# Battery vacuum lifter with four suction pads

## Who needs it
City building departments and rail operators replace large panes with their own crews. They buy by tender and keep equipment for ten years. Their workshops must be able to change wearing parts without matched fitting.

## What it must do
- Hang from a crane and lift 320 kg of flat, non-porous glass up to 100 mm thick. The load's centre may lie 50 mm off the lifter's centre.
- Turn the pane endlessly in its own plane and tilt it 90 degrees, upright to flat, both by hand.
- Hold at every quarter turn, and lock by itself when upright. One hand opens the upright lock under rated load, with 100 N at most.
- Handle panes from 950 x 800 mm. Support large, thin panes at points at least 1.25 x 0.8 m apart.

## Limits
- Spread over the pads: 1.9 x 1.4 m
- Height 1.6 m, depth 330 mm, mass 65 kg

## Safety
- Upright grip of twice the rated load at the lowest permitted vacuum, on clean, dry glass (friction 0.5)
- Five minutes' hold after a power failure
- Low vacuum seen and heard, even when the pump has failed
- Static factor of 2 against yield; proof test at 125 % of rated load

## Duty and surroundings
- 60 lifts on one charge; overnight charging from a 120 V outlet
- Outdoor sites, dust and showers

## Must fit
- Crane hooks up to 60 mm thick that take a 32 mm bar, and round slings

## Supply
- 600 a year, middle price range
- The maker is an aluminium welding and machining shop. Tooling pays only for parts that repeat within each product. Welded frames cannot be aged again.

# The design

## Grip and load cases

The pane weighs 320 × 9.81 = 3.14 kN. Upright, it hangs by friction, so a factor of 2 needs 2 × 3.14 / 0.5 = 12.6 kN of suction. With the arms on, I set 54 kPa as the lowest lifting vacuum. That asks for 0.233 m², or four seals of 272 mm. I choose 300 mm pads that seal at 296 mm: 0.0688 m² × 54 kPa = 3.7 kN each.

| Case | Load |
|---|---|
| Load 50 mm off the rotation axis | 3.14 × 0.05 = 157 N m |
| Load up to 133 mm behind the tilt pin | 3.14 × 0.133 = 420 N m |
| Flat, worst pad on an arm | 785 × (1 + 27/708 + 42/462) = 886 N |
| Hook, with 56 kg of lifter | 3.7 kN |

## Choices weighed at the limits

| Question | Chosen | Alternative, and why it loses |
|---|---|---|
| Arm angle | 30° from level | At 45°, the same arms spread the pads about 1.48 m high; the limit is 1.4 m |
| Small panes | Arms unpin; pads go straight onto the frame's sockets | A fixed frame cannot serve both pane sizes |
| Tube | 63.5 × 6.35 mm aluminium | Steel of that outside size with a 3.2 mm wall adds about 9 kg and uses up the mass limit |
| Upright lock | Pawl with a roller | A sliding pin under 4.4 kN needs about 440 N to draw at friction 0.1 |
| Pad valve | Hand spool | A pulsed solenoid valve cannot release the pane once the battery is flat |

With arms, the pad centres stand 1416 × 925 mm apart and the lips span 1716 × 1225 mm. Without them the span is 833 × 715 mm.

## From glass to hook

Six shoulder screws let each pad float 6.35 mm against a spring, so all four can meet the glass. The mount pins to the arm. The arm's 50 mm stub enters a socket welded to the frame.

At the socket's root, 886 N × 607.5 mm / 25.2 cm³ = 21.4 MPa. Welded metal that is not aged again yields at 115 MPa, so the static factor here is 115 / 21.4 = 5.4; fatigue is still open.

The frame turns on a hub, and the hub tilts on a 16 mm pin between the lift bar's two foot plates. The pin lies 33 mm above the spindle's axis, which leaves 5 mm of metal between their bush bores. The bar stands in front, so arms and handle pass behind it through a full turn. I estimate the highest welded stress under the rated load at 39 MPa, at the frame plate's edge with the pane flat.

## Turning and stopping

A 30 mm spindle runs in two flanged bronze bushes. Two acetal shoes on the hub ride on a steel wear plate and steady the frame. The spindle nut locks at each sixth of a turn, so end play is set in steps of 1.5 / 6 = 0.25 mm.

A sprung 12 mm plunger enters the wear plate at 76.2 mm radius. It carries 157 / 0.0762 = 2.06 kN, or 18 MPa in shear. There are stops every 90°, and a second set 30° away that brings a pair of opposite arms level.

Two dowels take the stop torque into the frame. With the plunger in line with them, the nearer one carries 2.06 × 131 / 110 = 2.5 kN, or 31 MPa; the worst of the other stops gives 2.6 kN. One dowel sits in a round hole of the wear plate and the other in a slot. A spare plate therefore fits any frame.

## A lock that opens under load

The pawl bears on its tooth 96 mm from the tilt pin: 420 / 0.096 = 4.4 kN. It rests 2° past centre, so the load holds it shut, and its 14 mm roller lets it leave without sliding. The 6 mm axle carries 77 MPa in double shear. The 15 mm cross shaft sees 4.4 kN × 86 mm / 4 = 94 N m, or about 285 MPa. That calls for quenched and tempered steel, which yields at about 750 MPa.

The tilt lever is 220 mm long and rises steeply, to stay within the depth limit. The manual's canister hangs on the bar's other side, clear of the lever's knob.

No motor moves either axis. A rated load 50 mm off centre needs 157 / 0.381 = 410 N at the handle's side. An unlatched thin pane pulls toward flat with 3.14 kN × 77 mm = 242 N m, or 570 N at the handle's lower bar; 100 mm glass pulls with 420 / 0.426 = 990 N. Heavy panes therefore need two people, and 990 N is more than two can be relied on to push.

## Air and current

I buy the 12 V, 28 L/min diaphragm pump, battery, charger, gauge, filter, switches, fittings and hitch pins. Air runs from the pads through coiled hoses, Y connectors, gauge tee and filter to the valve, then to the tank and the pump's check valve. The vacuum switch stops the pump at 64 kPa and restarts it at 60 kPa.

The lamp and buzzer branch off before the pump's 5 A breaker, so they still work when a stalled pump trips it. The hoses and wires that cross the frame lie in clips on its back, open to inspection. Nothing crosses a turning joint.

## What 600 a year pays for

Pads and mounts reach 2,400 a year and earn tools. Most of the rest is cut, bent, machined and welded from stock.

| Pieces | Material | Process and its demands |
|---|---|---|
| Rails, sides, sockets, arms, stubs, lift bar | 6061-T6 | Sawn tube, drilled; straight cuts and mitres |
| Frame plate, foot plates, cheeks | 6061-T6 | Laser; bearing and dowel holes finished afterwards |
| Handle | 6061-T4 | One bent tube, 75 mm bends |
| Hub, valve body | 6061-T6 | Milled from bar |
| Spindle, tilt pin, shafts, plunger, valve spool | 42CrMo4 | Turned; plunger nose hardened |
| Wear plate, levers, pawl | S355 | Laser, then reamed, drilled or tapped; the pawl's fork is milled |
| Catch tooth; pawl roller | 450 HB wear steel; 16MnCr5 | Laser and ground; turned, case-hardened, ground |
| Bushes; lift spool | Phosphor bronze; C45 | Turned |
| Pad mount | A380 | Die-cast with drafted walls, then drilled |
| Pad | Natural rubber | Moulded onto its aluminium backing |
| Covers, brackets, tray | 5052-H32 | Laser and bend; inner radius 1.25 × thickness |
| Valve catch | Stainless 304 | Laser and bend |

## Assembly and service

1. Weld and coat the frame, lift bar and tank.
2. Fit the pawl, its shaft and its levers to the bar. Build the hub with its plunger and join it to the bar with the tilt pin.
3. Dowel the wear plate to the frame and screw on the spindle. Slide on the hub, set the end play and pin the nut.
4. Mount tank, pump, controls and battery, then clip in the hoses and wires.
5. Pin on the arms and pads. Grease, leak-test and proof-load.

The panel's wires end in one plug with a service loop. Two thumb screws free the battery strap.

## Check against the brief

| Target | Verdict |
|---|---|
| 320 kg; static factor 2 | Met in the latch shaft: 750 / 285 = 2.6. Not yet shown at the load's worst weld: 115 / 39 = 2.9 rests on an estimate, so the frame plate's stress has to be worked out |
| Proof test at 125 % | To be tested, at 400 kg |
| Grip factor 2 | Met by calculation for the four pads together: 4 × 3.7 × 0.5 / 3.14 = 2.4. Without the arms, thick glass off centre can bring a single pad just under 2 at 54 kPa, so there the lowest lifting vacuum is 57 kPa, for 57 / 54 = 1.06 times the suction, and the pump restarts at 60 kPa; to be tested |
| Endless turn, quarter stops, upright lock | Met: nothing limits the turn, the wear plate has a hole every 90°, and a spring closes the pawl. Once the plunger is drawn, a load 50 mm off centre pulls with 410 N at the handle, so a brake between hub and frame, eased off by hand, must be added |
| 90° tilt, upright to flat | Met at the hinge for thin glass; missed for 100 mm glass, which needs the hand gear named below, and missed at the pane, which hangs 10° to 13° off upright |
| Lock opens at 100 N | To be tested; estimate 66 N greased, at friction 0.1. At 0.15 a 163 mm lever would need about 120 N, so the lever is 220 mm long, for 120 × 163 / 220 = 89 N |
| Small panes; support spacing | Met: 833 × 715 mm; 1416 × 925 mm |
| Spread, height, depth | Met as drawn: 1716 × 1225, 1437 and 324 mm; room for the hand gear, brake and second tank is still to be shown |
| 65 kg | 56 kg as drawn, which leaves 65 − 56 = 9 kg for the hand gear, brake, second tank and second battery; to be weighed with them |
| Five-minute hold | To be tested |
| Warning with a failed pump | Met when the pump stalls or stops; to be tested with a short circuit, which may blow the 10 A main fuse first; missed once that fuse has blown or the battery is flat |
| 60 lifts a charge | To be tested; at 30 s of pumping each, 3.5 A × 0.5 h = 1.75 of 7 Ah |
| Overnight charge | Met after a day's 60 lifts at the draw estimated above: 1.75 / 0.8 = 2.2 h, plus losses. A flat battery needs 7 / 0.8 = 9 h, plus losses and a slow last stage; to be tested |
| Hooks and slings | Met: 76 mm opening, 27.5 mm spool |
| Spares without matched fitting | Met for the wear plate, shoes and pads; pressed bushes to be tested |
| Dust and showers | To be tested; grease and bush flanges are the hub's only seals. The control box is open below, and half a turn brings that side up into the rain, so it needs a floor below the roller switch, sealed round the valve, its catch and the gauge tee |
| Middle price | Not costed; parts and hours must be priced at 600 a year before release |

These weak spots stay open:

- One vacuum circuit serves all four pads, so one large leak affects them all. Two circuits, each with its own tank and check valve, must serve a diagonal pair each, and the pump must restart when either falls to 60 kPa, before the warning at 58; one pair alone still grips a centred pane 2 × 3.7 × 0.5 / 3.14 = 1.2 times. The model below lacks these circuits, the warning's own battery and switches, the hand gear, the brake and the control box's floor; they, the frame plate's stress, the fatigue sum and the costing hold up its release.
- A dead battery silences the warning; only the dial gauge remains. Lamp and buzzer need their own battery, live only while the hand valve is latched, and, in each circuit, a vacuum switch set at 58 kPa, which also serve after a blown main fuse and on high sites.
- The pump should end near 69 kPa at sea level. On high sites it may never reach 64 kPa and switch off. How high do the buyer's sites lie? The pump must be chosen to reach 64 kPa there.
- A flat pane is not latched and must be steadied. A self-locking hand gear between lift bar and hub must tilt every pane and hold it at any angle; its size has to be worked out.
- A loaded lifter hangs about 10° off upright with thin glass and 13° with 100 mm glass, because the hook is 157 mm in front of the glass. Tall panes rise past the hook, so it cannot move back; does the buyer accept the lean?
- Fatigue at the weld toes is not worked out. It must be, for ten years at 60 lifts a day; welds that fail need thicker metal.

design.py (build123d, millimetres) builds the pieces and their assembly, and ends with product, the parts list, where each made piece names the folder of its shop programs. Its other words: bodies: what moves as one, the first standing still; joins: how the copies of a body hold; joints: a tree, each at 0 in the pose drawn; stops: copies that meet at the end of a range; loops: pins that close a linkage; followers: pushed along until they touch; springs: their two ends; cables: drawn only; order: each copy with the way it comes from, and how far; show: about six seconds of the product at work; stands: false if it is held, hung or bolted down; mounted: what a wall, door or bench holds; along: threaded on before the wire is fixed; slings: cloth or cord fast to two bodies; carries: the load of its use; yearly: how many are made in a year; spec: the ratings, loads, sizes and flows of such a product; drives: what moves each axis; tools: tool points with their payload. Part 1 of 4:

FILE: design.py
"""Four-pad battery vacuum lifter for glass: 320 kg, endless manual rotation, 90 degree manual tilt.

Sizes are given as (x, h, d): x to the right, h up from the rotation axis, d from the pad lips toward the operator.
"""
from collections import namedtuple
from math import acos, asin, atan2, cos, degrees, hypot, radians, sin, sqrt, tan

from build123d import *


RIGHT, UP, FRONT = Vector(1, 0, 0), Vector(0, 1, 0), Vector(0, 0, 1)
LEFT, DOWN, REAR = -RIGHT, -UP, -FRONT
BASE = (Align.CENTER, Align.CENTER, Align.MIN)
TOP = (Align.CENTER, Align.CENTER, Align.MAX)
LEAD_IN, DRILL_POINT = 0.5, 118
PRESS, CLOSE_IN = 0.06, 0.04  # a bush's interference, and how far its bore closes in its seat
DOWEL_PRESS = 0.03  # a dowel's hole is reamed so much under size
RUNNING = 0.05
END_PLAY = 0.2
SIDE_PLAY = 1  # across sawn and welded widths

Thread = namedtuple("Thread", "d pitch clear drill", defaults=(None,))
M3, M4, M5, M6 = Thread(3, 0.5, 3.4), Thread(4, 0.7, 4.5), Thread(5, 0.8, 5.5), Thread(6, 1, 6.6)
M8, M12, M24, M50 = Thread(8, 1.25, 9), Thread(12, 1.75, 13), Thread(24, 1.5, 25), Thread(50, 1.5, 50.4)
UNC_QUARTER = Thread(6.35, 1.27, 7)  # 1/4-20 UNC
PIPE_EIGHTH, PIPE_QUARTER = Thread(9.73, 0.907, 11, 8.6), Thread(13.16, 1.337, 14, 11.5)
PIPE_DEPTH = 10
CLINCH_HOLE, STANDOFF_HOLE = {M4: 5.4, M5: 6.4}, 4.2

# A hole starts at a point on a face. It is plain, or has a thread; sink is the diameter of its chamfer.
Bore = namedtuple("Bore", "at into d depth thread blind ream sink", defaults=(None, False, False, 0))
# Screws that go into one face, which looks along way.
Fixing = namedtuple("Fixing", "points way thread")


def polar(radius, angle):
    return Vector(radius * cos(radians(angle)), radius * sin(radians(angle)))


def tap_drill(thread):
    return thread.drill or thread.d - thread.pitch


def tapped(at, into, thread, depth, blind=False):
    return Bore(Vector(at), into, thread.d, depth, thread, blind)


def seat(at, into, d, depth, blind=False):
    """A reamed or bored hole with its lead-in."""
    return Bore(Vector(at), into, d, depth, None, blind, True, d + 2 * LEAD_IN)


def far_end(hole):
    """The lead-in on the other side of a through hole."""
    return hole._replace(at=hole.at + hole.into * hole.depth, into=-hole.into, depth=LEAD_IN, ream=False)


def tapped_for(fixing, depth, origin=(0, 0, 0), blind=False):
    return [tapped(Vector(p) - Vector(origin), -fixing.way, fixing.thread, depth, blind) for p in fixing.points]


# ---- Frame
TUBE, TUBE_WALL, TUBE_CORNER, BORE_CORNER = 63.5, 6.35, 1.5, 0.5  # 2 1/2 x 1/4 inch extrusion
FRAME_HALF, FRAME_REAR = 190.5, 44.5
FRAME_MID, FRAME_FRONT = FRAME_REAR + TUBE / 2, FRAME_REAR + TUBE
OPENING_HALF, RAIL_LINE = FRAME_HALF - TUBE, FRAME_HALF - TUBE / 2
ARM_ANGLE = 30
MITRE = ARM_ANGLE / 2
MITRE_X = FRAME_HALF - TUBE / 2 * tan(radians(MITRE))
SOCKET_LENGTH, SOCKET_PIN_AT, PAD_AT, ARM_END = 190, 97.5, 607.5, 753  # from the mitre
ARM_LENGTH = ARM_END - SOCKET_LENGTH
STUB, STUB_WALL, STUB_CORNER, STUB_START, STUB_LENGTH = 50, 5, 3, 25, 275
STUB_PIN_D, STUB_PINS_AT = 10, (215, 275)
HITCH_D, HITCH_LENGTH, HITCH_DROP = 12.7, 102, 29  # 1/2 x 4 inch cotterless hitch pin
HITCH_SPIGOT = (9, 14)  # pressed into the grip
HITCH_HOLE, HITCH_INNER_HOLE = 13, 13.5  # its ball catches on the outer piece
CORNERS = [(1, 1), (-1, 1), (-1, -1), (1, -1)]
PLATE_T, PLATE_CORNER = 10, 3
PLATE_FRONT = FRAME_REAR + PLATE_T
WEAR_D, WEAR_T, WEAR_BORE = 229, 4, 30.3
WEAR_FRONT = PLATE_FRONT + WEAR_T
STOP_RADIUS, STOP_HOLE, STOP_POCKET, STOP_POCKET_DEPTH = 76.2, 12.5, 13, 3.5
STOP_POINTS = [polar(STOP_RADIUS, quarter + offset) for quarter in range(0, 360, 90) for offset in (0, -ARM_ANGLE)]
WEAR_SCREWS = Fixing([polar(97, a) + FRONT * PLATE_FRONT for a in (45, 225)], FRONT, M4)
SINK_M4, WEAR_RECESS = 9, 0.3  # the heads lie under the shoes' track
DOWEL_D, DOWEL_LENGTH = 10, 12
DOWELS = [polar(55, a) for a in (90, 270)]  # they carry the stop torque into the frame; the screws only clamp
DOWEL_SLIP, DOWEL_SLOT = DOWEL_D + 0.03, 12  # in the wear plate the upper dowel has a slot that points at the lower one's hole

HANDLE_D, HANDLE_WALL, HANDLE_BEND, HANDLE_DEPTH = 25, 3, 75, 163
HANDLE_X, HANDLE_CORNER_H, HANDLE_BOTTOM, HANDLE_TIP_X = 381, 158, 393, 177
HANDLE_HALF = [(HANDLE_TIP_X, HANDLE_CORNER_H + HANDLE_X - HANDLE_TIP_X), (HANDLE_X, HANDLE_CORNER_H),
               (HANDLE_X, -HANDLE_CORNER_H), (HANDLE_X + HANDLE_CORNER_H - HANDLE_BOTTOM, -HANDLE_BOTTOM)]
HANDLE_PATH = HANDLE_HALF + [(-x, h) for x, h in reversed(HANDLE_HALF)]
POST_D, POST_WALL, POST_HEIGHT = 22, 3, HANDLE_DEPTH - FRAME_FRONT
POST_AT = (HANDLE_X + HANDLE_CORNER_H - MITRE_X - RAIL_LINE) / (cos(radians(ARM_ANGLE)) + sin(radians(ARM_ANGLE)))

# ---- Pads
PAD_D, PAD_LIP, PAD_BACK_D, PAD_BACK, PAD_FACE = 300, 2, 222, 27, 8
PAD_RIM_W, PAD_RIM_H, PAD_SHOULDER, PAD_LEAN = 4, 5.5, 3.5, 1
TREAD_RADII, TREAD_W, TREAD_H, TREAD_GAP = (25, 80, 102), 8, 2, 6
BACKING_D, BACKING_T, BACKING_TOP = 178, 15, 28
KEY_D, KEY_T = 192, 9  # the rubber closes over this flange of the backing
PORT_OFFSET, PORT_D, SCREEN_D, SCREEN_RECESS = 60, 14, 20, 2
PAD_FLOAT, SHOULDER_D, SHOULDER_LENGTH, SHOULDER_THREAD = 6.35, 7.94, 12.7, 11.1  # 5/16 x 1/2 inch shoulder screw
PAD_SCREWS = [polar(76.2, side + a) for side in (0, 180) for a in (45, 90, 135)]
MOUNT_REAR, MOUNT_D, MOUNT_T = BACKING_TOP + PAD_FLOAT, 178, 4.5
MOUNT_BOSS_D, MOUNT_BOSS_H, MOUNT_HOLE = 15, SHOULDER_LENGTH - PAD_FLOAT, 8.5
MOUNT_PIN_Z, SADDLE_Z = FRAME_MID - MOUNT_REAR, FRAME_REAR - MOUNT_REAR - 0.4
EAR_GAP, EAR_T, EAR_BASE, EAR_TOP, EAR_H = 64.5, 7, 136, 46, 59
RIB_T, RIB_REACH, GUSSET_X, GUSSET_H, MOUNT_DRAFT = 4.5, 51, 20, 48, 3
WINDOW_SIZE, WINDOW_AT, CUP_D, CUP_FLOOR = (26, 21), 57, 31, 3
MOUNT_FILLET = 0.8
EJECTOR_D, EJECTOR_H = 9, 1.2
EJECTORS = [(sx * x, sy * y) for sx, sy in CORNERS for x, y in ((24, 66), (38, 51))]
GATE_FLAT = 2.2  # under the arm
LOW_LEAN = (SADDLE_Z - MOUNT_T) * tan(radians(MOUNT_DRAFT + 1))
PAD_POCKET_D, PAD_POCKET_DEPTH = 23.5, 7
PAD_ELBOW_RISE, PAD_ELBOW_TURN = 19, 30
Spring = namedtuple("Spring", "wire outer coils free fitted")
PAD_SPRING = Spring(2, 22, 3, 27, PAD_POCKET_DEPTH + PAD_FLOAT + SADDLE_Z - CUP_FLOOR)
AXIS_HEIGHT = RAIL_LINE + PAD_AT * sin(radians(ARM_ANGLE)) + PAD_D / 2  # the lower pads just reach the floor
FACE = Location((0, 0, AXIS_HEIGHT), (90, 0, 0))

# ---- Hub and spindle
Bush = namedtuple("Bush", "bore outer length flange_d flange_t")
SPINDLE_BUSH = Bush(30, 36, 20, 42, 2)
TILT_BUSH = Bush(16, 20, 18, 28, 5.1)
GUIDE_BUSH = Bush(12, 18, 10, 21, 1.5)
LATCH_BUSH = Bush(15, 19, 10, 0, 0)
HUB_W, HUB_HALF, HUB_T = 65, 105, 60
HUB_REAR = WEAR_FRONT + SPINDLE_BUSH.flange_t
HUB_FRONT = HUB_REAR + HUB_T
SHOE_W, SHOE_L, SHOE_T, SHOE_START, SHOE_CORNER = 50, 23, 6, 87, 2
SHOE_REBATE, SHOE_SCREW_X, SHOE_SCREW_H, SHOE_RECESS = SHOE_T - SPINDLE_BUSH.flange_t, 15, 96, 0.8
FLANGE_D, FLANGE_T = 58, 8
SPINDLE_SCREWS = Fixing([polar(22.5, a) + FRONT * FRAME_REAR for a in range(45, 360, 90)], REAR, M6)
NUT_WELL_D, NUT_WELL = 50, 12  # the nut is a quarter sunk in the hub
THRUST_AT = HUB_FRONT - NUT_WELL + SPINDLE_BUSH.flange_t + END_PLAY - FRAME_REAR  # along the spindle, from its flange
JOURNAL_END = THRUST_AT - 1  # short of the washer, so that the nut sets the end play
THRUST_T, NUT_D, NUT_T, RELIEF_D, RELIEF_W = 4, 43, 24, 21.6, 3.15
NUT_AT = THRUST_AT + THRUST_T
THREAD_END = NUT_AT + NUT_T + 1
TANG_D, TANG_W, TANG_H, TANG_TURN = 21, 11, 6, -40
# The lock pin is tight in the spindle and stands free in one of three wide cross holes of the nut, which also take a pin spanner.
# So the nut locks at each sixth of a turn, and the end play is set to between 0.1 and 0.35.
LOCK_PIN_D, LOCK_PIN_Z, LOCK_HOLE, LOCK_STEP = 5, NUT_AT + NUT_T - 6, 7, 60
GREASE_AT = Vector(HUB_W / 2, 0, HUB_REAR + (HUB_T - NUT_WELL) / 2)  # it feeds the room between the bushes

# ---- Rotation latch
PLUNGER_D, PLUNGER_TIP, PLUNGER_END, PLUNGER_NOSE = GUIDE_BUSH.bore - RUNNING, 52.5, 120, 1.5
NECK_D, NECK_START, COLLAR_D, COLLAR_T, CHAMBER_END = 8, 72.5, 17, 8.5, 114
INDEX_H, INDEX_DEPTH, INDEX_BORE, INDEX_COLLAR_D, INDEX_LEVER_X, INDEX_END_X = -96, 88, 12, 15.5, -53, 37
INDEX_SHOULDER = (HUB_W + SIDE_PLAY) / 2
# The finger is the dog point of a screw whose head seats on a flat of the shaft.
FINGER_D, FINGER_DOG, FINGER_THREAD, FINGER_HEAD = 4.5, 6, 14, (8, 3.1)  # DIN 922 M6
FINGER_SEAT, FINGER_FLAT, FINGER_HOLE, FINGER_MOUTH, FINGER_STEP = 5, 10, 12, 16, INDEX_H - 1
FINGER_ARM = -INDEX_H - STOP_RADIUS - GUIDE_BUSH.outer / 2
FINGER_SWING = degrees(atan2(FINGER_HOLE / 2, FINGER_ARM) - asin(FINGER_D / 2 / hypot(FINGER_HOLE / 2, FINGER_ARM)))
COLLAR_START = (INDEX_DEPTH - (-INDEX_H - STOP_RADIUS - COLLAR_D / 2) * tan(radians(FINGER_SWING))
                + FINGER_D / 2 / cos(radians(FINGER_SWING)))
PLUNGER_LIFT = 8.5
PLUNGER_SPRING = Spring(1.2, 16.5, 3, 29, CHAMBER_END - COLLAR_START - COLLAR_T)
INDEX_LEVER_T, INDEX_LEVER_W, INDEX_KNOB = 8, 24, (47, 47)
DRIVE_D, DRIVE_FLATS, DRIVE_PLAY, DRIVE_TAP = 12, 9, 0.3, 12  # both levers sit on two flats
ClipGroove = namedtuple("ClipGroove", "d outer t")
INDEX_CLIP, TILT_CLIP = ClipGroove(9, 18.5, 1.1), ClipGroove(12, 23, 1.3)  # DIN 6799

# ---- Lift bar. Its plates are drawn as (d, h) about the tilt pin.
TILT_H, TILT_DEPTH, TILT_RANGE = 33, 77, 90
TILT_OVERRUN = 1  # past upright before the stop, so that the pawl always drops in
BAR, BAR_DEPTH, BAR_TOP = 76.2, 253, 738  # 3 x 1/4 inch extrusion
FOOT_T, FOOT_R, FOOT_FRONT, FOOT_ABOVE, FOOT_BELOW, FOOT_CORNER = 10, 17.5, 210, 42, 87, 4
FOOT_OUT = BAR / 2 + FOOT_T
WEB_T, WEB_TIP = 10, Vector(95, HUB_FRONT - TILT_DEPTH)  # the hub lies against the tip when flat
SLOPE, ACROSS_SLOPE = polar(1, 45), polar(1, -45)
WEB_LENGTH = (BAR_DEPTH + BAR / 2 - TILT_DEPTH - WEB_TIP.X) * sqrt(2)
WEB_INSIDE = WEB_TIP.dot(ACROSS_SLOPE) - WEB_T
BAR_BOTTOM = TILT_H + BAR_DEPTH - TILT_DEPTH - WEB_INSIDE * sqrt(2)  # where the mitre crosses the bar's axis
TILT_PIN_D, TILT_HEAD_D, TILT_HEAD_T, TILT_WASHER_T, TILT_TAIL = TILT_BUSH.bore - RUNNING, 34, 3, 3, 8.5
KEEPER = polar(12.5, 45)
CHEEK_T, CHEEK_R, CHEEK_KNEE_H = 6, 17, 748
HEAD_BOLTS_H, SPOOL_H, SPOOL_DEPTH = (652.5, 716), 807, 157
HEAD_BOLTS = [(BAR_DEPTH, h) for h in HEAD_BOLTS_H] + [(SPOOL_DEPTH, SPOOL_H)]
SPACER_D, SPACER_WALL, SPACER_LENGTH = 20, 3, BAR - 2 * TUBE_WALL - 0.3  # the bolts clamp through these
SPOOL_D, SPOOL_WAIST, SPOOL_WAIST_LENGTH, SPOOL_BORE = 27.5, 24, 32, 12.5
CANISTER_X, CANISTER_D, CANISTER_TOP, CANISTER_LENGTH, CANISTER_TAB = 80, 54, 610, 224, 3
CANISTER_SCREWS = Fixing([(-BAR / 2, h, BAR_DEPTH) for h in (621, 360)], LEFT, M5)  # on the left, clear of the tilt lever's knob

# ---- Tilt latch, as (d, h) about the tilt pin
LATCH, LATCH_LUG_R, LATCH_SWING = Vector(54, 106), 15, 21
CATCH_W, CATCH_T, CATCH_START, CATCH_CORNER = 60, 8, 35, 2
CATCH_SCREWS = Fixing([(0, 47, HUB_FRONT), (-20, 91, HUB_FRONT), (20, 91, HUB_FRONT)], FRONT, M8)
TOOTH_T, TOOTH_R, TOOTH_FOOT, TOOTH_TOP = 15, 106, 44, 68
# The pawl bears on the tooth with a greased roller. It rests past centre, so the load presses it against its stop.
PAWL_T, PAWL_HUB_R, PAWL_TIP_R, PAWL_PIN_D, PAWL_ARM, PAWL_ANGLE, PAST_CENTRE = 20, 10.5, 6, 4, 28, -64, 2
PAWL_ROLLER_D, PAWL_ROLLER_W, PAWL_AXLE_D = 14, 10, 6
FORK_W, FORK_FLOOR = PAWL_ROLLER_W + 2 * END_PLAY, PAWL_ARM - PAWL_ROLLER_D / 2 - LEAD_IN
PAWL_AXLE, PAWL_ACROSS = LATCH + polar(PAWL_ARM, PAWL_ANGLE), polar(1, PAWL_ANGLE + 90)
TOOTH_WAY, TOOTH_ACROSS = polar(1, PAWL_ANGLE + PAST_CENTRE), polar(1, PAWL_ANGLE + PAST_CENTRE + 90)
PAWL_TOUCH = PAWL_AXLE + TOOTH_WAY * (PAWL_ROLLER_D / 2 + RUNNING)
LEVER_T, LEVER_W, LEVER_KNEE, LEVER_KNOB = 8, 24, (71, 0), (179, 128)
KNOB_STUD = 8
LEVER_X = FOOT_OUT + 2.5 + SIDE_PLAY / 2
LIMIT_PIN_D, LIMIT_R, LIMIT_ANGLE, LIMIT_SLOT = 8, 48, -4, 9.2
CRANK_PIN, CRANK_TIP_R, SPRING_ANCHOR = polar(18, 100), 7, Vector(190, 205)
ANCHOR_D, ANCHOR_LENGTH = 5, 10
SPRING_LOW = Vector(-LEVER_X - LEVER_T - ANCHOR_LENGTH / 2, TILT_H + (LATCH + CRANK_PIN).Y, TILT_DEPTH + (LATCH + CRANK_PIN).X)
SPRING_HIGH = Vector(-FOOT_OUT - ANCHOR_LENGTH / 2, TILT_H + SPRING_ANCHOR.Y, TILT_DEPTH + SPRING_ANCHOR.X)
SPRING_WAY, HOOK_SEAT = (SPRING_HIGH - SPRING_LOW).normalized(), ANCHOR_D / 2 + 0.6  # each anchor lies inside an eye of the spring
LATCH_SPRING = Spring(1.2, 8, 100, 134, (SPRING_HIGH - SPRING_LOW).length + 2 * HOOK_SEAT)

# ---- Vacuum tank
TANK_D, TANK_WALL, TANK_LENGTH, TANK_H = 75, 3, 217, 9
CAP_D, CAP_T, CAP_SPIGOT, CAP_EDGE, CAP_PLAY, TANK_PORT_X = 78, 5, 5, 3, 0.4, -17
TANK_X = -FRAME_HALF - CAP_D / 2
BANDS_H, BAND_W, BAND_T = (58, -52), 12.7, 0.7
BAND_SPREAD, BAND_SLOT = 16.5, (16, 4)
ELBOW_RISE, BARB_D, BARB_LENGTH, PIPE_BORE, PIPE_GRIP = 10, 6.4, 14, 4, 6.5
TANK_PORT = Vector(TANK_X + TANK_PORT_X, TANK_H - TANK_LENGTH / 2 - CAP_T, FRAME_MID)

# ---- Sheet metal
SHEET_T, BRACKET_T, BEND_RATIO = 2, 3, 1.25

# ---- Pump
PUMP = Vector(-50, -247, 95)  # the middle of the crank
PUMP_THROW, PUMP_HALF, PUMP_FOOT, PUMP_END = 3.7, (35, 33), -37.5, 135
DIAPHRAGM_Z, VALVE_PLATE_Z, PUMP_HEAD_Z, PUMP_TOP, INTAKE_Z = 51, 53, 63, 79, 71
PUMP_BOLTS = [(sx * 28, sy * 26) for sx, sy in CORNERS]
PUMP_FEET = [(x, y) for x in (-20, 75) for y in (-22, 22)]
BOBBIN_H, CHECK_LENGTH, PUMP_HOSE_WAY = 10, 27, Vector(0, 0.2, -1).normalized()
PUMP_COVER_X, PUMP_COVER_FRONT, PUMP_COVER_H = (-90, 113), 182, (-170, -190, -213, -300)
BRACKET_X, BRACKET_LEG, BRACKET_LIP, LIP_SCREW_DEPTH = (-88, 85), 56, 29, 63
PUMP_COVER_SCREWS = Fixing([(x, -178, FRAME_FRONT) for x in (-39, 62)], FRONT, M4)
BRACKET_SCREWS = Fixing([(x, -FRAME_HALF, 88) for x in (-65, 60)], DOWN, M5)
LIP_SCREWS = Fixing([(x, PUMP_COVER_H[3] + SHEET_T, LIP_SCREW_DEPTH) for x in (-50, 60)], DOWN, M4)

# ---- Control box
BOX_X, BOX_TOP, BOX_BOTTOM, BOX_APRON, BOX_FRONT, BOX_LIP = (168, 311), 110, -25, -44, 134, 26
BOX_REAR, APRON_X, BOX_ROOF_X = FRAME_REAR - SHEET_T, 238, (197, 304)
BOX_COVER_SCREWS = Fixing([(177, h, FRAME_FRONT) for h in (82, -14)], FRONT, M4)
BOX_BASE_SCREWS = Fixing([(178, h, FRAME_REAR) for h in (82, 10)], REAR, M4)
BOX_LIP_SCREWS = Fixing([(BOX_X[1], h, 122) for h in (85, -10)], RIGHT, M4)
METER, LAMP, BUTTON, BUZZER, PANEL_SCREW = (226, 69), (266, 92), (208, 30), (220, 0), (266, 68)
LAMP_HOLE, BUTTON_HOLE, BUZZER_HOLE = 17.5, 7.5, 30
LENS_THREAD = Thread(15, 1, 0)
BREAKER, BREAKER_EARS, STRIP, STRIP_EARS, STRIP_PITCH = (232, 88), 19, (228, -6), 25, 8
PANEL_SOCKET, SOCKET_EARS, SOCKET_SIZE = (243, 16), 21, (34, 13, 12)  # the cover's leads plug in here
PLUG_X, PLUG_NOSE, PLUG_GRIP = -8, (11, 9, 9), (13, 11, 12)
METER_BEZEL_D, METER_BEZEL_T, METER_DEPTH, METER_BORE, METER_FLOOR, METER_OPENING = 54, 7, 18, 45, 12, 28
METER_LENS_D, METER_LENS_T, METER_WINDOW, METER_RELIEF, METER_EDGE = 48, 2, (5, 28), 47.8, 1.2
BOARD_D, BOARD_T, BOARD_SCREW_R, BOARD_HOLE = 44, 1.6, 18.3, 3.2
BOARD_PADS = {"J1": (8.5, 7), "J2": (11.5, 0), "J3": (8.5, -7)}

# ---- Hand valve. Heights are from the lower end of its body, with the handle pushed in.
VALVE_SIZE, VALVE_LENGTH, VALVE_BORE, VALVE_WIDE_BORE, VALVE_SEAL_FROM = 40, 140, 12, 12.5, 55
VALVE = Vector(BOX_X[1] - SHEET_T - VALVE_SIZE / 2, -58, 97)
VALVE_RIGHT, VALVE_LEFT = VALVE_SIZE / 2, -VALVE_SIZE / 2
VALVE_TRAVEL, PAD_PORT = 14, 113
TANK_PORT_Z, VENT_PORT = PAD_PORT - VALVE_TRAVEL, PAD_PORT + VALVE_TRAVEL
RECESS_D, RECESS_W, RECESS_RAMP = 13, 4.4, 1.4  # a ramped recess at each port lets the O-rings pass unharmed
MOUTH_D, MOUTH_LENGTH = 13.4, 2  # the O-rings enter by this 20 degree lead-in
SEALS_Z = [PAD_PORT + k * VALVE_TRAVEL / 2 for k in (3, -1, -3)]
SEAL_BORE, SEAL_CORD, SEAL_GROOVE_D, SEAL_GROOVE_W = 9, 1.5, 9.5, 2
STEM_D, WAIST_D, WAIST, NOSE_D, NOSE_LENGTH = 11.9, 8, (PAD_PORT - 3, VENT_PORT + 3), 10, 2.5
SHANK_D, NOTCH_D, NOTCH_W, SHANK_THREAD, SHANK_RELIEF = 10, 6, 2.65, 12, (6.1, 2.65)
GRIP_D, GRIP_LENGTH, GRIP_EDGE, GRIP_TOP = 19, 51, 2, -SHEET_T - END_PLAY
GRIP_SOCKET = Bore(Vector(), REAR, SHANK_D + 0.1, 8, blind=True)  # the shank, not its thread, takes side loads
SHANK_END = GRIP_TOP - GRIP_SOCKET.depth
CATCH_SLIDE, CATCH_HOLE, CATCH_GUIDE, GUIDE_D, GUIDE_SLOT = (SHANK_D - NOTCH_D) / 2, 10.4, 14.5, 5, 5.4
CATCH_SPARE, GUIDE_LENGTH = 0.7, 2.5  # spare travel at each end of the catch's stroke
THUMB_X, THUMB_H, THUMB_GAP, THUMB_SPRING_Z, THUMB_POCKET = (-12, 17), 27, 6, 15, (8.5, 8)
THUMB_SPRING = Spring(0.7, 8, 5, 20, THUMB_GAP + THUMB_POCKET[1])
VALVE_SCREWS = Fixing([VALVE + (VALVE_RIGHT, z, -10) for z in (48, 88)], RIGHT, M5)
# The power switch feels the tail of the catch, so the pump runs only once the valve is latched. Its lever lies along the tail.
TAIL_GAP, TAIL_H, SWITCH_POST = CATCH_SLIDE + BEND_RATIO * SHEET_T, 29, 16
SWITCH_W, SWITCH_HOLES = 10, [(-11.1, -5.1), (11.1, 5.1)]  # V3 micro switch
SWITCH_AT = Vector(BOX_X[1] - SWITCH_POST - SWITCH_W / 2, -27, 56)
ROLLER_PIVOT, ROLLER_D, ROLLER_ARM, ROLLER_SWING = SWITCH_AT + (0, 11, 11), 5, 20, (-2.5, 6.5)
NIPPLE_LENGTH, FILTER_W = 13, 40
FILTER = VALVE + (VALVE_RIGHT + NIPPLE_LENGTH + FILTER_W / 2, PAD_PORT, 0)
DIAL = Vector(258, -71, FRAME_REAR)
TEE_W, TEE_SPAN, TEE_HEIGHT, TEE_RUN_Z, TEE_SCREWS_Y, DIAL_STEM = 2 * PIPE_DEPTH, (-10, 55), 74, 10, (34, 48), 11

# ---- Battery and charger
BATTERY_SIZE, BATTERY_X, BATTERY_DEPTH, BATTERY_FOOT = (151, 65, 94), 28, 78, 3  # 12 V 7 Ah case
BATTERY_TABS = [(62, side * 24) for side in (1, -1)]
TRAY_SIZE, TRAY_SIDE, TRAY_LIP, TRAY_NUT_Z = (162, 71), 55, 14, 42
TRAY_BACK = 60  # the battery lies against it when the frame is flat
TRAY_SCREWS = Fixing([(BATTERY_X + x, FRAME_HALF, BATTERY_DEPTH) for x in (-45, 45)], UP, M5)
CLAMP_W, CLAMP_HEIGHT, CLAMP_PLAY, CLAMP_LAND = 36, 107.5, 0.1, 0.5  # its legs end just over the rail, so it cannot swing on its screws
FOAM_SIZE, FUSE_SIZE = (30, 30, 8), (20, 10, 17)
CHARGER_SIZE, CHARGER_X, CHARGER_EARS = (104, 54, 34), -6, 59
BATTERY_PLUG, CHARGER_PLUG, MAINS_PLUG = Vector(133, 255, 88), Vector(40, 328, 112), Vector(-87, 272, 130)
PUMP_PLUG = Vector(100, -237, 80)
CORD_R, CORD_PITCH, CORD_TURNS, CORD_DEPTH, CORD_BEND, PLUG_TAIL = 34, 7, 3, 80, 19, 20

# ---- Hoses
HOSE_D, HOSE_BEND, HOSE_DEPTH, WYE_RISE, WYE_SPREAD, WYE_LEG, WYE_EAR = 9.5, 31, 37, 7.5, 25, 13, (-2, 12)
CLIP_X, CLIP_H, CLIP_LENGTH, CLIP_TAB, CLIP_REACH = 152, FRAME_HALF + 12, 20, 4, 14
CLIP_SLIT = 0.8  # still open when the clip grips its coupler
CLIP_DEPTH, CLIP_TURN = 50, 25  # clear of a pad that is pinned straight onto its socket
CLIP_WAYS = {sx: Vector(sx * cos(radians(CLIP_TURN)), 0, sin(radians(CLIP_TURN))) for sx in (1, -1)}
Coil = namedtuple("Coil", "start offset sag radius pitch turns")
COILS, COIL_DEPTH = [Coil(86, 71, 3, 29, 65, 6), Coil(76, 71, 3, 30, 71, 6), Coil(88, 86, 28, 33, 82, 5), Coil(87, 72, 18, 27, 61, 7)], 72
CROSSING_DEPTH, WIRE_DEPTH = 25.5, 42.8
WYES = [Plane((x, h, FRAME_REAR), way, REAR) for x, h, way in ((20, 165, RIGHT), (20, -160, RIGHT), (152, 15, DOWN), (25, -105, LEFT))]
WYE_SCREWS = [Fixing([wye.from_local_coords(WYE_EAR)], REAR, M4) for wye in WYES]
LINE_CLIP_W, LINE_CLIP_T, LINE_CLIP_REACH = 10, 3, 11
LINE_CLIPS = [Plane((x, h, FRAME_REAR), way, REAR) for x, h, way in ((75, -15, UP), (-160, TANK_PORT.Y - ELBOW_RISE, LEFT), (-58, -137, RIGHT))]
WIRE_CLIPS = [Plane((x, h, FRAME_REAR), way, REAR) for x, h, way in ((156, 149, polar(1, 125)), (172, -92, DOWN))]
LINE_SCREWS = [Fixing([clip.from_local_coords((0, LINE_CLIP_REACH))], REAR, M4) for clip in LINE_CLIPS + WIRE_CLIPS]
CLIP_SCREWS = {sy: Fixing([Vector(sx * CLIP_X, sy * FRAME_HALF, CLIP_DEPTH) + CLIP_WAYS[sx].cross(UP) * sx * CLIP_REACH for sx in (1, -1)], UP * sy, M4)
               for sy in (1, -1)}
Grommet = namedtuple("Grommet", "hole opening")
HOSE_GROMMET, WIRE_GROMMET = Grommet(28, 24), Grommet(10, 6.5)  # in the control base
HOSE_ENTRY, SUPPLY_ENTRY, MOTOR_ENTRY = [Vector(x, h, FRAME_REAR) for x, h in ((218, VALVE.Y + TANK_PORT_Z), (203, 68), (203, 14))]

# ---- Holes, each in its piece's own coordinates
TOP_RAIL_AT, BOTTOM_RAIL_AT = Vector(0, RAIL_LINE, FRAME_MID), Vector(0, -RAIL_LINE, FRAME_MID)
LEFT_SIDE_AT, RIGHT_SIDE_AT = Vector(-RAIL_LINE, 0, FRAME_MID), Vector(RAIL_LINE, 0, FRAME_MID)


def tube_holes(origin, *fixings):
    return [hole for fixing in fixings for hole in tapped_for(fixing, TUBE_WALL, origin)]


def cross_hole(x, width, d):
    return Bore(Vector(x, width / 2, 0), DOWN, d, width)


TOP_RAIL_HOLES = tube_holes(TOP_RAIL_AT, TRAY_SCREWS, CLIP_SCREWS[1], WYE_SCREWS[0], LINE_SCREWS[3])
BOTTOM_RAIL_HOLES = tube_holes(BOTTOM_RAIL_AT, PUMP_COVER_SCREWS, BRACKET_SCREWS, CLIP_SCREWS[-1], WYE_SCREWS[1], LINE_SCREWS[2])
LEFT_SIDE_HOLES = tube_holes(LEFT_SIDE_AT, LINE_SCREWS[1])
RIGHT_SIDE_HOLES = tube_holes(RIGHT_SIDE_AT, BOX_COVER_SCREWS, BOX_BASE_SCREWS, WYE_SCREWS[2], LINE_SCREWS[4])
BAND_SLOTS = [(h, side * (BAND_SPREAD + BAND_SLOT[1] / 2)) for h in BANDS_H for side in (1, -1)]
SOCKET_HOLES = [cross_hole(SOCKET_PIN_AT, TUBE, HITCH_HOLE)]
ARM_HOLES = [cross_hole(x - SOCKET_LENGTH, TUBE, STUB_PIN_D) for x in STUB_PINS_AT] + [cross_hole(PAD_AT - SOCKET_LENGTH, TUBE, HITCH_INNER_HOLE)]
STUB_HOLES = [cross_hole(x - STUB_START, STUB, STUB_PIN_D) for x in STUB_PINS_AT] + [cross_hole(SOCKET_PIN_AT - STUB_START, STUB, HITCH_INNER_HOLE)]
PLATE_AT = FRONT * FRAME_REAR
PLATE_BORE = seat((0, 0, 0), FRONT, SPINDLE_BUSH.bore, PLATE_T)
PLATE_POCKETS = [Bore(p + FRONT * PLATE_T, REAR, STOP_POCKET, STOP_POCKET_DEPTH, blind=True) for p in STOP_POINTS]
PLATE_DOWELS = [seat(p + FRONT * PLATE_T, REAR, DOWEL_D - DOWEL_PRESS, PLATE_T) for p in DOWELS]
PLATE_TAPS = [hole for fixing in (WEAR_SCREWS, SPINDLE_SCREWS, WYE_SCREWS[3], LINE_SCREWS[0]) for hole in tapped_for(fixing, PLATE_T, PLATE_AT)]
WEAR_HOLES = ([seat(p + FRONT * WEAR_T, REAR, STOP_HOLE, WEAR_T) for p in STOP_POINTS] + [seat(DOWELS[1], FRONT, DOWEL_SLIP, WEAR_T)]
              + [Bore(Vector(p.X, p.Y, WEAR_T), REAR, M4.clear, WEAR_T, sink=SINK_M4 + 2 * WEAR_RECESS) for p in WEAR_SCREWS.points])
BACKING_TAPS = [tapped(p + FRONT * BACKING_T, REAR, UNC_QUARTER, BACKING_T) for p in PAD_SCREWS]
BACKING_PORT = [Bore(Vector(0, PORT_OFFSET, BACKING_T), REAR, PIPE_EIGHTH.drill, BACKING_T),
                tapped((0, PORT_OFFSET, BACKING_T), REAR, PIPE_EIGHTH, PIPE_DEPTH, blind=True)]
MOUNT_HOLES = ([Bore(p + FRONT * MOUNT_BOSS_H, REAR, MOUNT_HOLE, MOUNT_BOSS_H) for p in PAD_SCREWS]
               + [Bore(Vector(0, EAR_GAP / 2 + EAR_T, MOUNT_PIN_Z), DOWN, HITCH_HOLE, EAR_GAP + 2 * EAR_T)])
HUB_AT = FRONT * HUB_REAR
HUB_BORE = seat((0, 0, 0), FRONT, SPINDLE_BUSH.outer, HUB_T - NUT_WELL)
HUB_GUIDE = Bore(DOWN * STOP_RADIUS, FRONT, GUIDE_BUSH.bore, HUB_T, ream=True)
HUB_CHAMBER = seat(DOWN * STOP_RADIUS, FRONT, GUIDE_BUSH.outer, CHAMBER_END - HUB_REAR, blind=True)
HUB_SHOE_TAPS = [tapped((sx * SHOE_SCREW_X, sy * SHOE_SCREW_H, SHOE_REBATE), FRONT, M4, 9, blind=True) for sx, sy in CORNERS]
HUB_CATCH_TAPS = tapped_for(CATCH_SCREWS, 15, HUB_AT, blind=True)
HUB_CROSS_BORES = [seat((HUB_W / 2, h, d - HUB_REAR), LEFT, size, HUB_W)
                   for h, d, size in ((TILT_H, TILT_DEPTH, TILT_BUSH.outer), (INDEX_H, INDEX_DEPTH, INDEX_BORE))]
HUB_FINGER_HOLES = [Bore(Vector(0, -HUB_HALF, INDEX_DEPTH - HUB_REAR), UP, d, HUB_HALF + end, blind=True)
                    for d, end in ((FINGER_MOUTH, FINGER_STEP), (FINGER_HOLE, -STOP_RADIUS - 2))]
HUB_GREASE_TAP = tapped(GREASE_AT - HUB_AT, LEFT, M6, (HUB_W - SPINDLE_BUSH.outer) / 2 + LEAD_IN)
SHOE_HOLES = [Bore(Vector(sx * SHOE_SCREW_X, SHOE_SCREW_H - SHOE_START, SHOE_T), REAR, M4.clear, SHOE_T, sink=SINK_M4 + 2 * SHOE_RECESS) for sx in (1, -1)]
LOCK_WAY = polar(1, TANG_TURN + 90)
SPINDLE_HOLES = ([Bore(Vector(p.X, p.Y, -FLANGE_T), FRONT, M6.clear, FLANGE_T) for p in SPINDLE_SCREWS.points]
                 + [Bore(LOCK_WAY * M24.d / 2 + FRONT * LOCK_PIN_Z, -LOCK_WAY, LOCK_PIN_D, M24.d)])
NUT_HOLES = [Bore(way * NUT_D / 2 + FRONT * (LOCK_PIN_Z - NUT_AT), -way, LOCK_HOLE, NUT_D)
             for way in (LOCK_WAY.rotate(Axis.Z, turn) for turn in range(0, 180, LOCK_STEP))]
BAR_AT = Vector(0, BAR_BOTTOM, BAR_DEPTH)
BAR_HOLES = [Bore(Vector(BAR / 2, h - BAR_BOTTOM, 0), LEFT, M12.clear, BAR) for h in HEAD_BOLTS_H] + tapped_for(CANISTER_SCREWS, TUBE_WALL, BAR_AT)
FOOT_SEATS = [seat(FRONT * FOOT_T, REAR, TILT_BUSH.bore, FOOT_T), seat(LATCH + FRONT * FOOT_T, REAR, LATCH_BUSH.outer, FOOT_T)]
FOOT_HOLES = [*FOOT_SEATS, *map(far_end, FOOT_SEATS), tapped(KEEPER + FRONT * FOOT_T, REAR, M4, FOOT_T), tapped(SPRING_ANCHOR + FRONT * FOOT_T, REAR, M4, FOOT_T)]
TILT_PIN_HOLES = [Bore(KEEPER + REAR * TILT_HEAD_T, FRONT, M4.clear, TILT_HEAD_T)]
PAWL_HOLES = [Bore(DOWN * (PAWL_HUB_R + 1) + FRONT * PAWL_T / 2, UP, PAWL_PIN_D, 2 * PAWL_HUB_R + 2),
              seat(FRONT * PAWL_T, REAR, LATCH_BUSH.bore, PAWL_T), seat((PAWL_ARM, 0, PAWL_T), REAR, PAWL_AXLE_D - DOWEL_PRESS, PAWL_T)]
LATCH_SHAFT_HALF = LEVER_X + LEVER_T - END_PLAY
LATCH_SHAFT_TAPS = [tapped(way * LATCH_SHAFT_HALF, -way, M5, DRIVE_TAP, blind=True) for way in (FRONT, REAR)]
LATCH_SHAFT_HOLES = [Bore(-PAWL_ACROSS * LATCH_BUSH.bore / 2, PAWL_ACROSS, PAWL_PIN_D, LATCH_BUSH.bore)]
FINGER_WAY = polar(1, 90 + FINGER_SWING)
INDEX_SHAFT_END = -INDEX_LEVER_X + INDEX_LEVER_T - END_PLAY
INDEX_SHAFT_TAP = tapped(FRONT * INDEX_SHAFT_END, REAR, M5, DRIVE_TAP, blind=True)
INDEX_SHAFT_HOLES = [tapped(DOWN * FINGER_SEAT, UP, M6, FINGER_SEAT + INDEX_BORE / 2)]
TILT_LEVER_HOLES = [tapped((*LEVER_KNOB, LEVER_T), REAR, M8, LEVER_T), Bore(polar(LIMIT_R, LIMIT_ANGLE) + FRONT * LEVER_T, REAR, LIMIT_PIN_D, LEVER_T)]
CRANK_HOLES = [tapped(CRANK_PIN + FRONT * LEVER_T, REAR, M4, LEVER_T)]
INDEX_LEVER_HOLES = [tapped((*INDEX_KNOB, INDEX_LEVER_T), REAR, M8, INDEX_LEVER_T)]
PORT_CAP_HOLES = [tapped((TANK_PORT_X, 0, CAP_T), REAR, PIPE_EIGHTH, PIPE_DEPTH)]
METER_HOLES = [tapped((0, side * BOARD_SCREW_R, METER_FLOOR - METER_DEPTH), REAR, M3, METER_FLOOR) for side in (1, -1)]


def port(at, into, thread, depth, reach):
    """A pipe thread, and the passage from its floor to reach."""
    return [tapped(at, into, thread, depth, blind=True), Bore(Vector(at), into, PIPE_BORE, reach, blind=True)]


# The valve body stands along z; its y points to the rear.
VALVE_PORTS = (port((VALVE_RIGHT, 0, PAD_PORT), LEFT, PIPE_EIGHTH, PIPE_DEPTH, VALVE_RIGHT - 3)
               + port((0, VALVE_SIZE / 2, TANK_PORT_Z), DOWN, PIPE_EIGHTH, PIPE_DEPTH, VALVE_SIZE / 2 - 3)
               + port((VALVE_LEFT, 0, TANK_PORT_Z), RIGHT, PIPE_QUARTER, 9.2, -VALVE_LEFT - 3)
               + [Bore(Vector(0, -VALVE_SIZE / 2, VENT_PORT), UP, PIPE_BORE, VALVE_SIZE / 2 - 3, blind=True),
                  Bore(Vector(0, -VALVE_SIZE / 2, THUMB_SPRING_Z), UP, *THUMB_POCKET, blind=True)]
               + [tapped((VALVE_RIGHT, VALVE.Z - p.Z, p.Y - VALVE.Y), LEFT, M5, 12, blind=True) for p in VALVE_SCREWS.points])
VALVE_SEAL_BORE = Bore(FRONT * VALVE_LENGTH, REAR, VALVE_BORE, VALVE_LENGTH - VALVE_SEAL_FROM, ream=True)
VALVE_STEM_BORE = Bore(Vector(), FRONT, VALVE_WIDE_BORE, VALVE_SEAL_FROM, blind=True, sink=VALVE_WIDE_BORE + 2 * LEAD_IN)
VALVE_GUIDE_TAPS = [tapped((0, side * CATCH_GUIDE, 0), FRONT, M4, 7.5, blind=True) for side in (1, -1)]
TEE_HOLES = [Bore(FRONT * TEE_HEIGHT, REAR, 7, TEE_HEIGHT - TEE_RUN_Z - 2, blind=True), tapped((0, 0, TEE_HEIGHT), REAR, PIPE_EIGHTH, PIPE_DEPTH, blind=True),
             *[tapped(way * TEE_W / 2 + FRONT * TEE_RUN_Z, -way, PIPE_EIGHTH, PIPE_DEPTH, blind=True) for way in (RIGHT, LEFT)],
             *[tapped((0, y, 0), FRONT, M5, 12, blind=True) for y in TEE_SCREWS_Y]]


# ======== Features that several pieces share
def drill(holes):
    for hole in holes:
        with Locations(Plane(hole.at, z_dir=hole.into)):
            Cylinder(hole.d / 2, hole.depth, align=BASE, mode=Mode.SUBTRACT)
            if hole.thread and hole.blind:
                Cylinder(tap_drill(hole.thread) / 2, hole.depth + 1.6 * hole.thread.pitch, align=BASE, mode=Mode.SUBTRACT)
            if hole.sink:
                Cone(hole.sink / 2, hole.d / 2, (hole.sink - hole.d) / 2, align=BASE, mode=Mode.SUBTRACT)


def round_step(d, start, end, mode=Mode.ADD):
    with Locations((0, 0, start)):
        Cylinder(d / 2, end - start, align=BASE, mode=mode)


def groove(d, start, end, outside=80):
    extrude(ring_section(outside, d, Plane.XY.offset(start)), end - start, mode=Mode.SUBTRACT)


def rim(piece, d, z):
    """The circular edge of that diameter at that height."""
    return [e for e in piece.edges().filter_by(GeomType.CIRCLE) if abs(e.radius - d / 2) < 1e-4 and abs(e.arc_center.Z - z) < 1e-4]


def two_flats(width, start, end, turn=0):
    with Locations(Rot(0, 0, turn)), Locations(*[(0, side * (width / 2 + 10), start) for side in (1, -1)]):
        Box(40, 20, end - start, align=BASE, mode=Mode.SUBTRACT)


def square_section(plane, size, wall=TUBE_WALL, corner=TUBE_CORNER, bore_corner=BORE_CORNER):
    with BuildSketch(plane) as section:
        RectangleRounded(size, size, corner)
        RectangleRounded(size - 2 * wall, size - 2 * wall, bore_corner, mode=Mode.SUBTRACT)
    return section.sketch


def ring_section(outer, bore, plane=Plane.XY):
    with BuildSketch(plane) as section:
        Circle(outer / 2)
        Circle(bore / 2, mode=Mode.SUBTRACT)
    return section.sketch


def half_section(*points):
    """An outline of (radius, z), to be revolved about z."""
    with BuildSketch(Plane.XZ) as section:
        Polygon(*points, align=None)
    return section.sketch


def bent_section(plane, points, t):
    """The section of a bent sheet, from the corners of its middle line."""
    with BuildSketch(plane) as section:
        with BuildLine():
            FilletPolyline(*points, radius=(BEND_RATIO + 0.5) * t)
        trace(line_width=t)
    return section.sketch.clean()


def drive_hole():
    with BuildSketch() as hole:
        Circle((DRIVE_D + DRIVE_PLAY) / 2)
        Rectangle(2 * DRIVE_D, DRIVE_FLATS + DRIVE_PLAY, mode=Mode.INTERSECT)
    return hole.sketch


def link_outline(r0, tip, r1):
    """Two circles, one at the origin and one at tip, with their common tangents."""
    tip = Vector(tip)
    heading, spread = degrees(atan2(tip.Y, tip.X)), degrees(acos((r0 - r1) / tip.length))
    with BuildSketch() as outline:
        with BuildLine():
            ThreePointArc(polar(r0, heading + spread), polar(r0, heading + 180), polar(r0, heading - spread))
            ThreePointArc(tip + polar(r1, heading - spread), tip + polar(r1, heading), tip + polar(r1, heading + spread))
            for side in (1, -1):
                Line(polar(r0, heading + side * spread), tip + polar(r1, heading + side * spread))
        make_face()
    return outline.sketch


# ======== Frame
def make_rail(side, holes):
    with BuildPart() as rail:
        extrude(square_section(Plane.YZ, TUBE), FRAME_HALF + 1, both=True)
        for sx in (1, -1):
            split(bisect_by=Plane((sx * MITRE_X, 0, 0), z_dir=(sx * cos(radians(MITRE)), side * sin(radians(MITRE)), 0)), keep=Keep.BOTTOM)
        drill(holes)
    return rail.part


def make_top_rail():
    return make_rail(1, TOP_RAIL_HOLES)


def make_bottom_rail():
    return make_rail(-1, BOTTOM_RAIL_HOLES)


def make_left_side():
    with BuildPart() as side:
        extrude(square_section(Plane.XZ, TUBE), OPENING_HALF, both=True)
        with BuildSketch(Plane.YZ.offset(-TUBE / 2)):
            with Locations(*BAND_SLOTS):
                SlotOverall(BAND_SLOT[0] + BAND_SLOT[1], BAND_SLOT[1])
        extrude(amount=TUBE_WALL, mode=Mode.SUBTRACT)
        drill(LEFT_SIDE_HOLES)
    return side.part


def make_right_side():
    with BuildPart() as side:
        extrude(square_section(Plane.XZ, TUBE), OPENING_HALF, both=True)
        drill(RIGHT_SIDE_HOLES)
    return side.part


def make_socket():
    with BuildPart() as socket:
        extrude(square_section(Plane.YZ.offset(SOCKET_LENGTH), TUBE), -SOCKET_LENGTH - TUBE / 2)
        split(bisect_by=Plane((0, 0, 0), z_dir=polar(1, -MITRE)))
        drill(SOCKET_HOLES)
    return socket.part


def make_frame_plate():
    with BuildPart() as plate:
        with BuildSketch():
            RectangleRounded(2 * OPENING_HALF, 2 * OPENING_HALF, PLATE_CORNER)
        extrude(amount=PLATE_T)
        drill([PLATE_BORE, *PLATE_POCKETS, *PLATE_DOWELS, *PLATE_TAPS])
    return plate.part


def dowel_slot(stock=0):
    with BuildSketch() as slot:
        with Locations(DOWELS[0]):
            SlotOverall(DOWEL_SLOT - 2 * stock, DOWEL_SLIP - 2 * stock, rotation=90)
    return slot.sketch


def make_wear_plate():
    with BuildPart() as plate:
        extrude(ring_section(WEAR_D, WEAR_BORE), WEAR_T)
        extrude(dowel_slot(), WEAR_T, mode=Mode.SUBTRACT)
        chamfer(plate.faces().sort_by(Axis.Z)[0].inner_wires().sort_by_distance(DOWELS[0])[0].edges(), LEAD_IN)
        drill(WEAR_HOLES)
    return plate.part


def make_handle():
    with BuildPart() as handle:
        with BuildLine() as path:
            FilletPolyline(*HANDLE_PATH, radius=HANDLE_BEND)
        start, second = Vector(HANDLE_PATH[0]), Vector(HANDLE_PATH[1])
        sweep(ring_section(HANDLE_D, HANDLE_D - 2 * HANDLE_WALL, Plane(start, z_dir=second - start)), path.wire())
    return handle.part


def make_handle_post():
    with BuildPart() as post:
        extrude(ring_section(POST_D, POST_D - 2 * POST_WALL), POST_HEIGHT)
        with Locations((0, 0, POST_HEIGHT)):
            Cylinder(HANDLE_D / 2, 2 * POST_D, rotation=(0, 90, 0), mode=Mode.SUBTRACT)
    return post.part


def make_arm():
    with BuildPart() as arm:
        extrude(square_section(Plane.YZ, TUBE), ARM_LENGTH)
        drill(ARM_HOLES)
    return arm.part


def make_arm_stub():
    with BuildPart() as stub:
        extrude(square_section(Plane.YZ, STUB, STUB_WALL, STUB_CORNER), STUB_LENGTH)
        drill(STUB_HOLES)
    return stub.part


# ======== Pads
def pad_outline():
    """The rubber's half section, from the face's middle round the lip to the back."""
    lip, back = PAD_D / 2, PAD_BACK_D / 2
    rim_bead = [(lip, PAD_LIP), (lip - PAD_LEAN, PAD_RIM_H), (lip - PAD_RIM_W, PAD_RIM_H), (lip - PAD_RIM_W - PAD_LEAN, PAD_RIM_H - PAD_LEAN)]
    return [(0, PAD_FACE), (back, PAD_FACE), (lip - PAD_LIP, 0), (lip, 0), *rim_bead, (back + PAD_LEAN, PAD_BACK - PAD_SHOULDER), (back, PAD_BACK), (0, PAD_BACK)]

def make_pad():
    with BuildPart() as pad:
        revolve(half_section(*pad_outline()), Axis.Z)
        fillet(rim(pad, PAD_BACK_D, PAD_BACK) + rim(pad, PAD_D - 2 * PAD_LEAN, PAD_RIM_H), 1.5)
        with BuildSketch(Plane.XY.offset(PAD_FACE)):  # treads carry the glass and leave the air a way
            for radius in TREAD_RADII:
                add(ring_section(2 * radius + TREAD_W, 2 * radius - TREAD_W))
            with PolarLocations(0, 3, angular_range=180):
                Rectangle(TREAD_GAP, PAD_D, mode=Mode.SUBTRACT)
        extrude(amount=-TREAD_H)
        round_step(BACKING_D, BACKING_TOP - BACKING_T, BACKING_TOP, Mode.SUBTRACT)
        round_step(KEY_D, BACKING_TOP - BACKING_T, BACKING_TOP - BACKING_T + KEY_T, Mode.SUBTRACT)
        with Locations((0, PORT_OFFSET)):
            round_step(PORT_D, PAD_FACE, BACKING_TOP, Mode.SUBTRACT)
            round_step(SCREEN_D, PAD_FACE, PAD_FACE + SCREEN_RECESS, Mode.SUBTRACT)
    return pad.part


def make_pad_backing():
    with BuildPart() as backing:
        round_step(KEY_D, 0, KEY_T)
        round_step(BACKING_D, KEY_T, BACKING_T)
        round_step(PAD_POCKET_D, BACKING_T - PAD_POCKET_DEPTH, BACKING_T, Mode.SUBTRACT)
        drill(BACKING_TAPS + BACKING_PORT)
    return backing.part


def drafted_wall(x0, y0, x1, y1, height):
    """A wall on the mount's plate, between the x and y spans of its root and those of its top, with a fillet round its root."""
    def section(x, y, z, corner, margin=0):
        with BuildSketch(Plane.XY.offset(z), mode=Mode.PRIVATE) as outline:
            with Locations((sum(x) / 2, sum(y) / 2)):
                RectangleRounded(abs(x[1] - x[0]) + 2 * margin, abs(y[1] - y[0]) + 2 * margin, corner)
        return outline.sketch

    with BuildPart(mode=Mode.PRIVATE) as wall:
        loft([section(x0, y0, MOUNT_T, 2), section(x1, y1, height, 1.3)])
        extrude(section(x0, y0, MOUNT_T, 3, 1.2), -1)
        fillet(wall.faces().filter_by(Plane.XY).group_by(Axis.Z)[1][0].inner_wires()[0].edges(), MOUNT_FILLET)
    add(wall.part)


def mount_cup():
    """The room for the pad's spring."""
    with BuildPart(mode=Mode.PRIVATE) as cup:
        Cone(PAD_POCKET_D / 2 + LOW_LEAN, PAD_POCKET_D / 2 - 0.2, SADDLE_Z - CUP_FLOOR, align=BASE)
        fillet(cup.edges().filter_by(GeomType.CIRCLE).sort_by(Axis.Z)[-1], 0.5)
    return cup.part


def make_mount_casting():
    inner, outer, half = EAR_GAP / 2, EAR_GAP / 2 + EAR_T, RIB_T / 2
    lean, rib_lean = (EAR_H - MOUNT_T) * tan(radians(1.4)), (GUSSET_H - MOUNT_T) * tan(radians(1.2))
    saddle_x = EAR_BASE / 2 - RIB_T / 4
    with BuildPart() as mount:
        with BuildSketch():
            Circle(MOUNT_D / 2)
            split(bisect_by=Plane.YZ.offset(MOUNT_D / 2 - GATE_FLAT), keep=Keep.BOTTOM)
        extrude(amount=MOUNT_T, taper=MOUNT_DRAFT - 0.5)
        with BuildSketch():
            with Locations((0, WINDOW_AT), (0, -WINDOW_AT)):
                RectangleRounded(*WINDOW_SIZE, 4)
        extrude(amount=MOUNT_T, taper=-MOUNT_DRAFT - 2, mode=Mode.SUBTRACT)
        with Locations(*[p + FRONT * MOUNT_T for p in PAD_SCREWS]):
            Cone(MOUNT_BOSS_D / 2 - 0.5, MOUNT_BOSS_D / 2 - 1, MOUNT_BOSS_H - MOUNT_T, align=BASE)
        with Locations(*[(x, y, MOUNT_T) for x, y in EJECTORS]):
            Cone(EJECTOR_D / 2, EJECTOR_D / 2 - 0.2, EJECTOR_H, align=BASE)
        for side in (1, -1):
            drafted_wall((-EAR_BASE / 2, EAR_BASE / 2), (side * inner, side * outer),
                         (-EAR_TOP / 2, EAR_TOP / 2), (side * (inner + lean), side * (outer - lean)), EAR_H)
            for x in (GUSSET_X, -GUSSET_X):
                drafted_wall((x - half, x + half), (side * (inner + 2), side * RIB_REACH),
                             (x - half + rib_lean, x + half - rib_lean), (side * (inner + 2), side * (outer - lean - 0.2)), GUSSET_H)
            x = side * saddle_x
            drafted_wall((x - half, x + half), (-RIB_REACH, RIB_REACH),
                         (x - half + LOW_LEAN, x + half - LOW_LEAN), (2 - RIB_REACH, RIB_REACH - 2), SADDLE_Z)
        with Locations((0, 0, MOUNT_T)):
            Cone(CUP_D / 2, CUP_D / 2 - LOW_LEAN, SADDLE_Z - MOUNT_T, align=BASE)
        fillet(rim(mount, CUP_D, MOUNT_T) + rim(mount, MOUNT_BOSS_D - 1, MOUNT_T) + rim(mount, EJECTOR_D, MOUNT_T), MOUNT_FILLET)
        add(mount_cup(), mode=Mode.SUBTRACT)
    return mount.part


def make_pad_mount():
    with BuildPart() as mount:
        add(make_mount_casting())
        drill(MOUNT_HOLES)
    return mount.part


def make_spring(spring):
    with BuildPart() as coil:
        extrude(ring_section(spring.outer, spring.outer - 2 * spring.wire), spring.fitted)
    return coil.part


def make_pad_spring():
    return make_spring(PAD_SPRING)


def make_plunger_spring():
    return make_spring(PLUNGER_SPRING)


def make_latch_spring():
    with BuildPart() as spring:
        add(make_spring(LATCH_SPRING))
        drill([Bore(Vector(0, LATCH_SPRING.outer, z), DOWN, ANCHOR_D + END_PLAY, 2 * LATCH_SPRING.outer) for z in (HOOK_SEAT, LATCH_SPRING.fitted - HOOK_SEAT)])
    return spring.part


def make_catch_spring():
    return make_spring(THUMB_SPRING)


# ======== Hub, spindle and rotation latch
def make_hub():
    with BuildPart() as hub:
        Box(HUB_W, 2 * HUB_HALF, HUB_T, align=BASE)
        with Locations(*[(0, side * (SHOE_START + SHOE_L / 2)) for side in (1, -1)]):
            Box(HUB_W, SHOE_L, SHOE_REBATE, align=BASE, mode=Mode.SUBTRACT)
        round_step(NUT_WELL_D, HUB_T - NUT_WELL, HUB_T, Mode.SUBTRACT)
        through = [HUB_BORE, *HUB_CROSS_BORES]
        drill([*through, HUB_GUIDE, HUB_CHAMBER, *HUB_FINGER_HOLES, HUB_GREASE_TAP, *HUB_SHOE_TAPS, *HUB_CATCH_TAPS])
        with Locations(Plane((0, FINGER_STEP, INDEX_DEPTH - HUB_REAR), z_dir=UP)):
            Cone(FINGER_MOUTH / 2, 0, FINGER_MOUTH / 2 / tan(radians(DRILL_POINT / 2)), align=BASE, mode=Mode.SUBTRACT)
        drill([far_end(hole) for hole in through])
    return hub.part


def make_bush(size):
    """The seat runs up from z = 0; the flange lies below it."""
    outer, bore = size.outer + PRESS, size.bore + CLOSE_IN
    with BuildPart() as bush:
        round_step(outer, 0, size.length)
        if size.flange_t:
            round_step(size.flange_d, -size.flange_t, 0)
        round_step(bore, -size.flange_t, size.length, Mode.SUBTRACT)
        chamfer(rim(bush, outer, size.length) + rim(bush, bore, size.length) + rim(bush, bore, -size.flange_t), LEAD_IN)
    return bush.part


def make_spindle_bush():
    return make_bush(SPINDLE_BUSH)


def make_tilt_bush():
    return make_bush(TILT_BUSH)


def make_plunger_bush():
    return make_bush(GUIDE_BUSH)


def make_latch_bush():
    return make_bush(LATCH_BUSH)


def make_hub_shoe():
    with BuildPart() as shoe:
        with BuildSketch():
            with Locations((0, SHOE_L / 2)):
                RectangleRounded(SHOE_W, SHOE_L, SHOE_CORNER)
        extrude(amount=SHOE_T)
        drill(SHOE_HOLES)
    return shoe.part
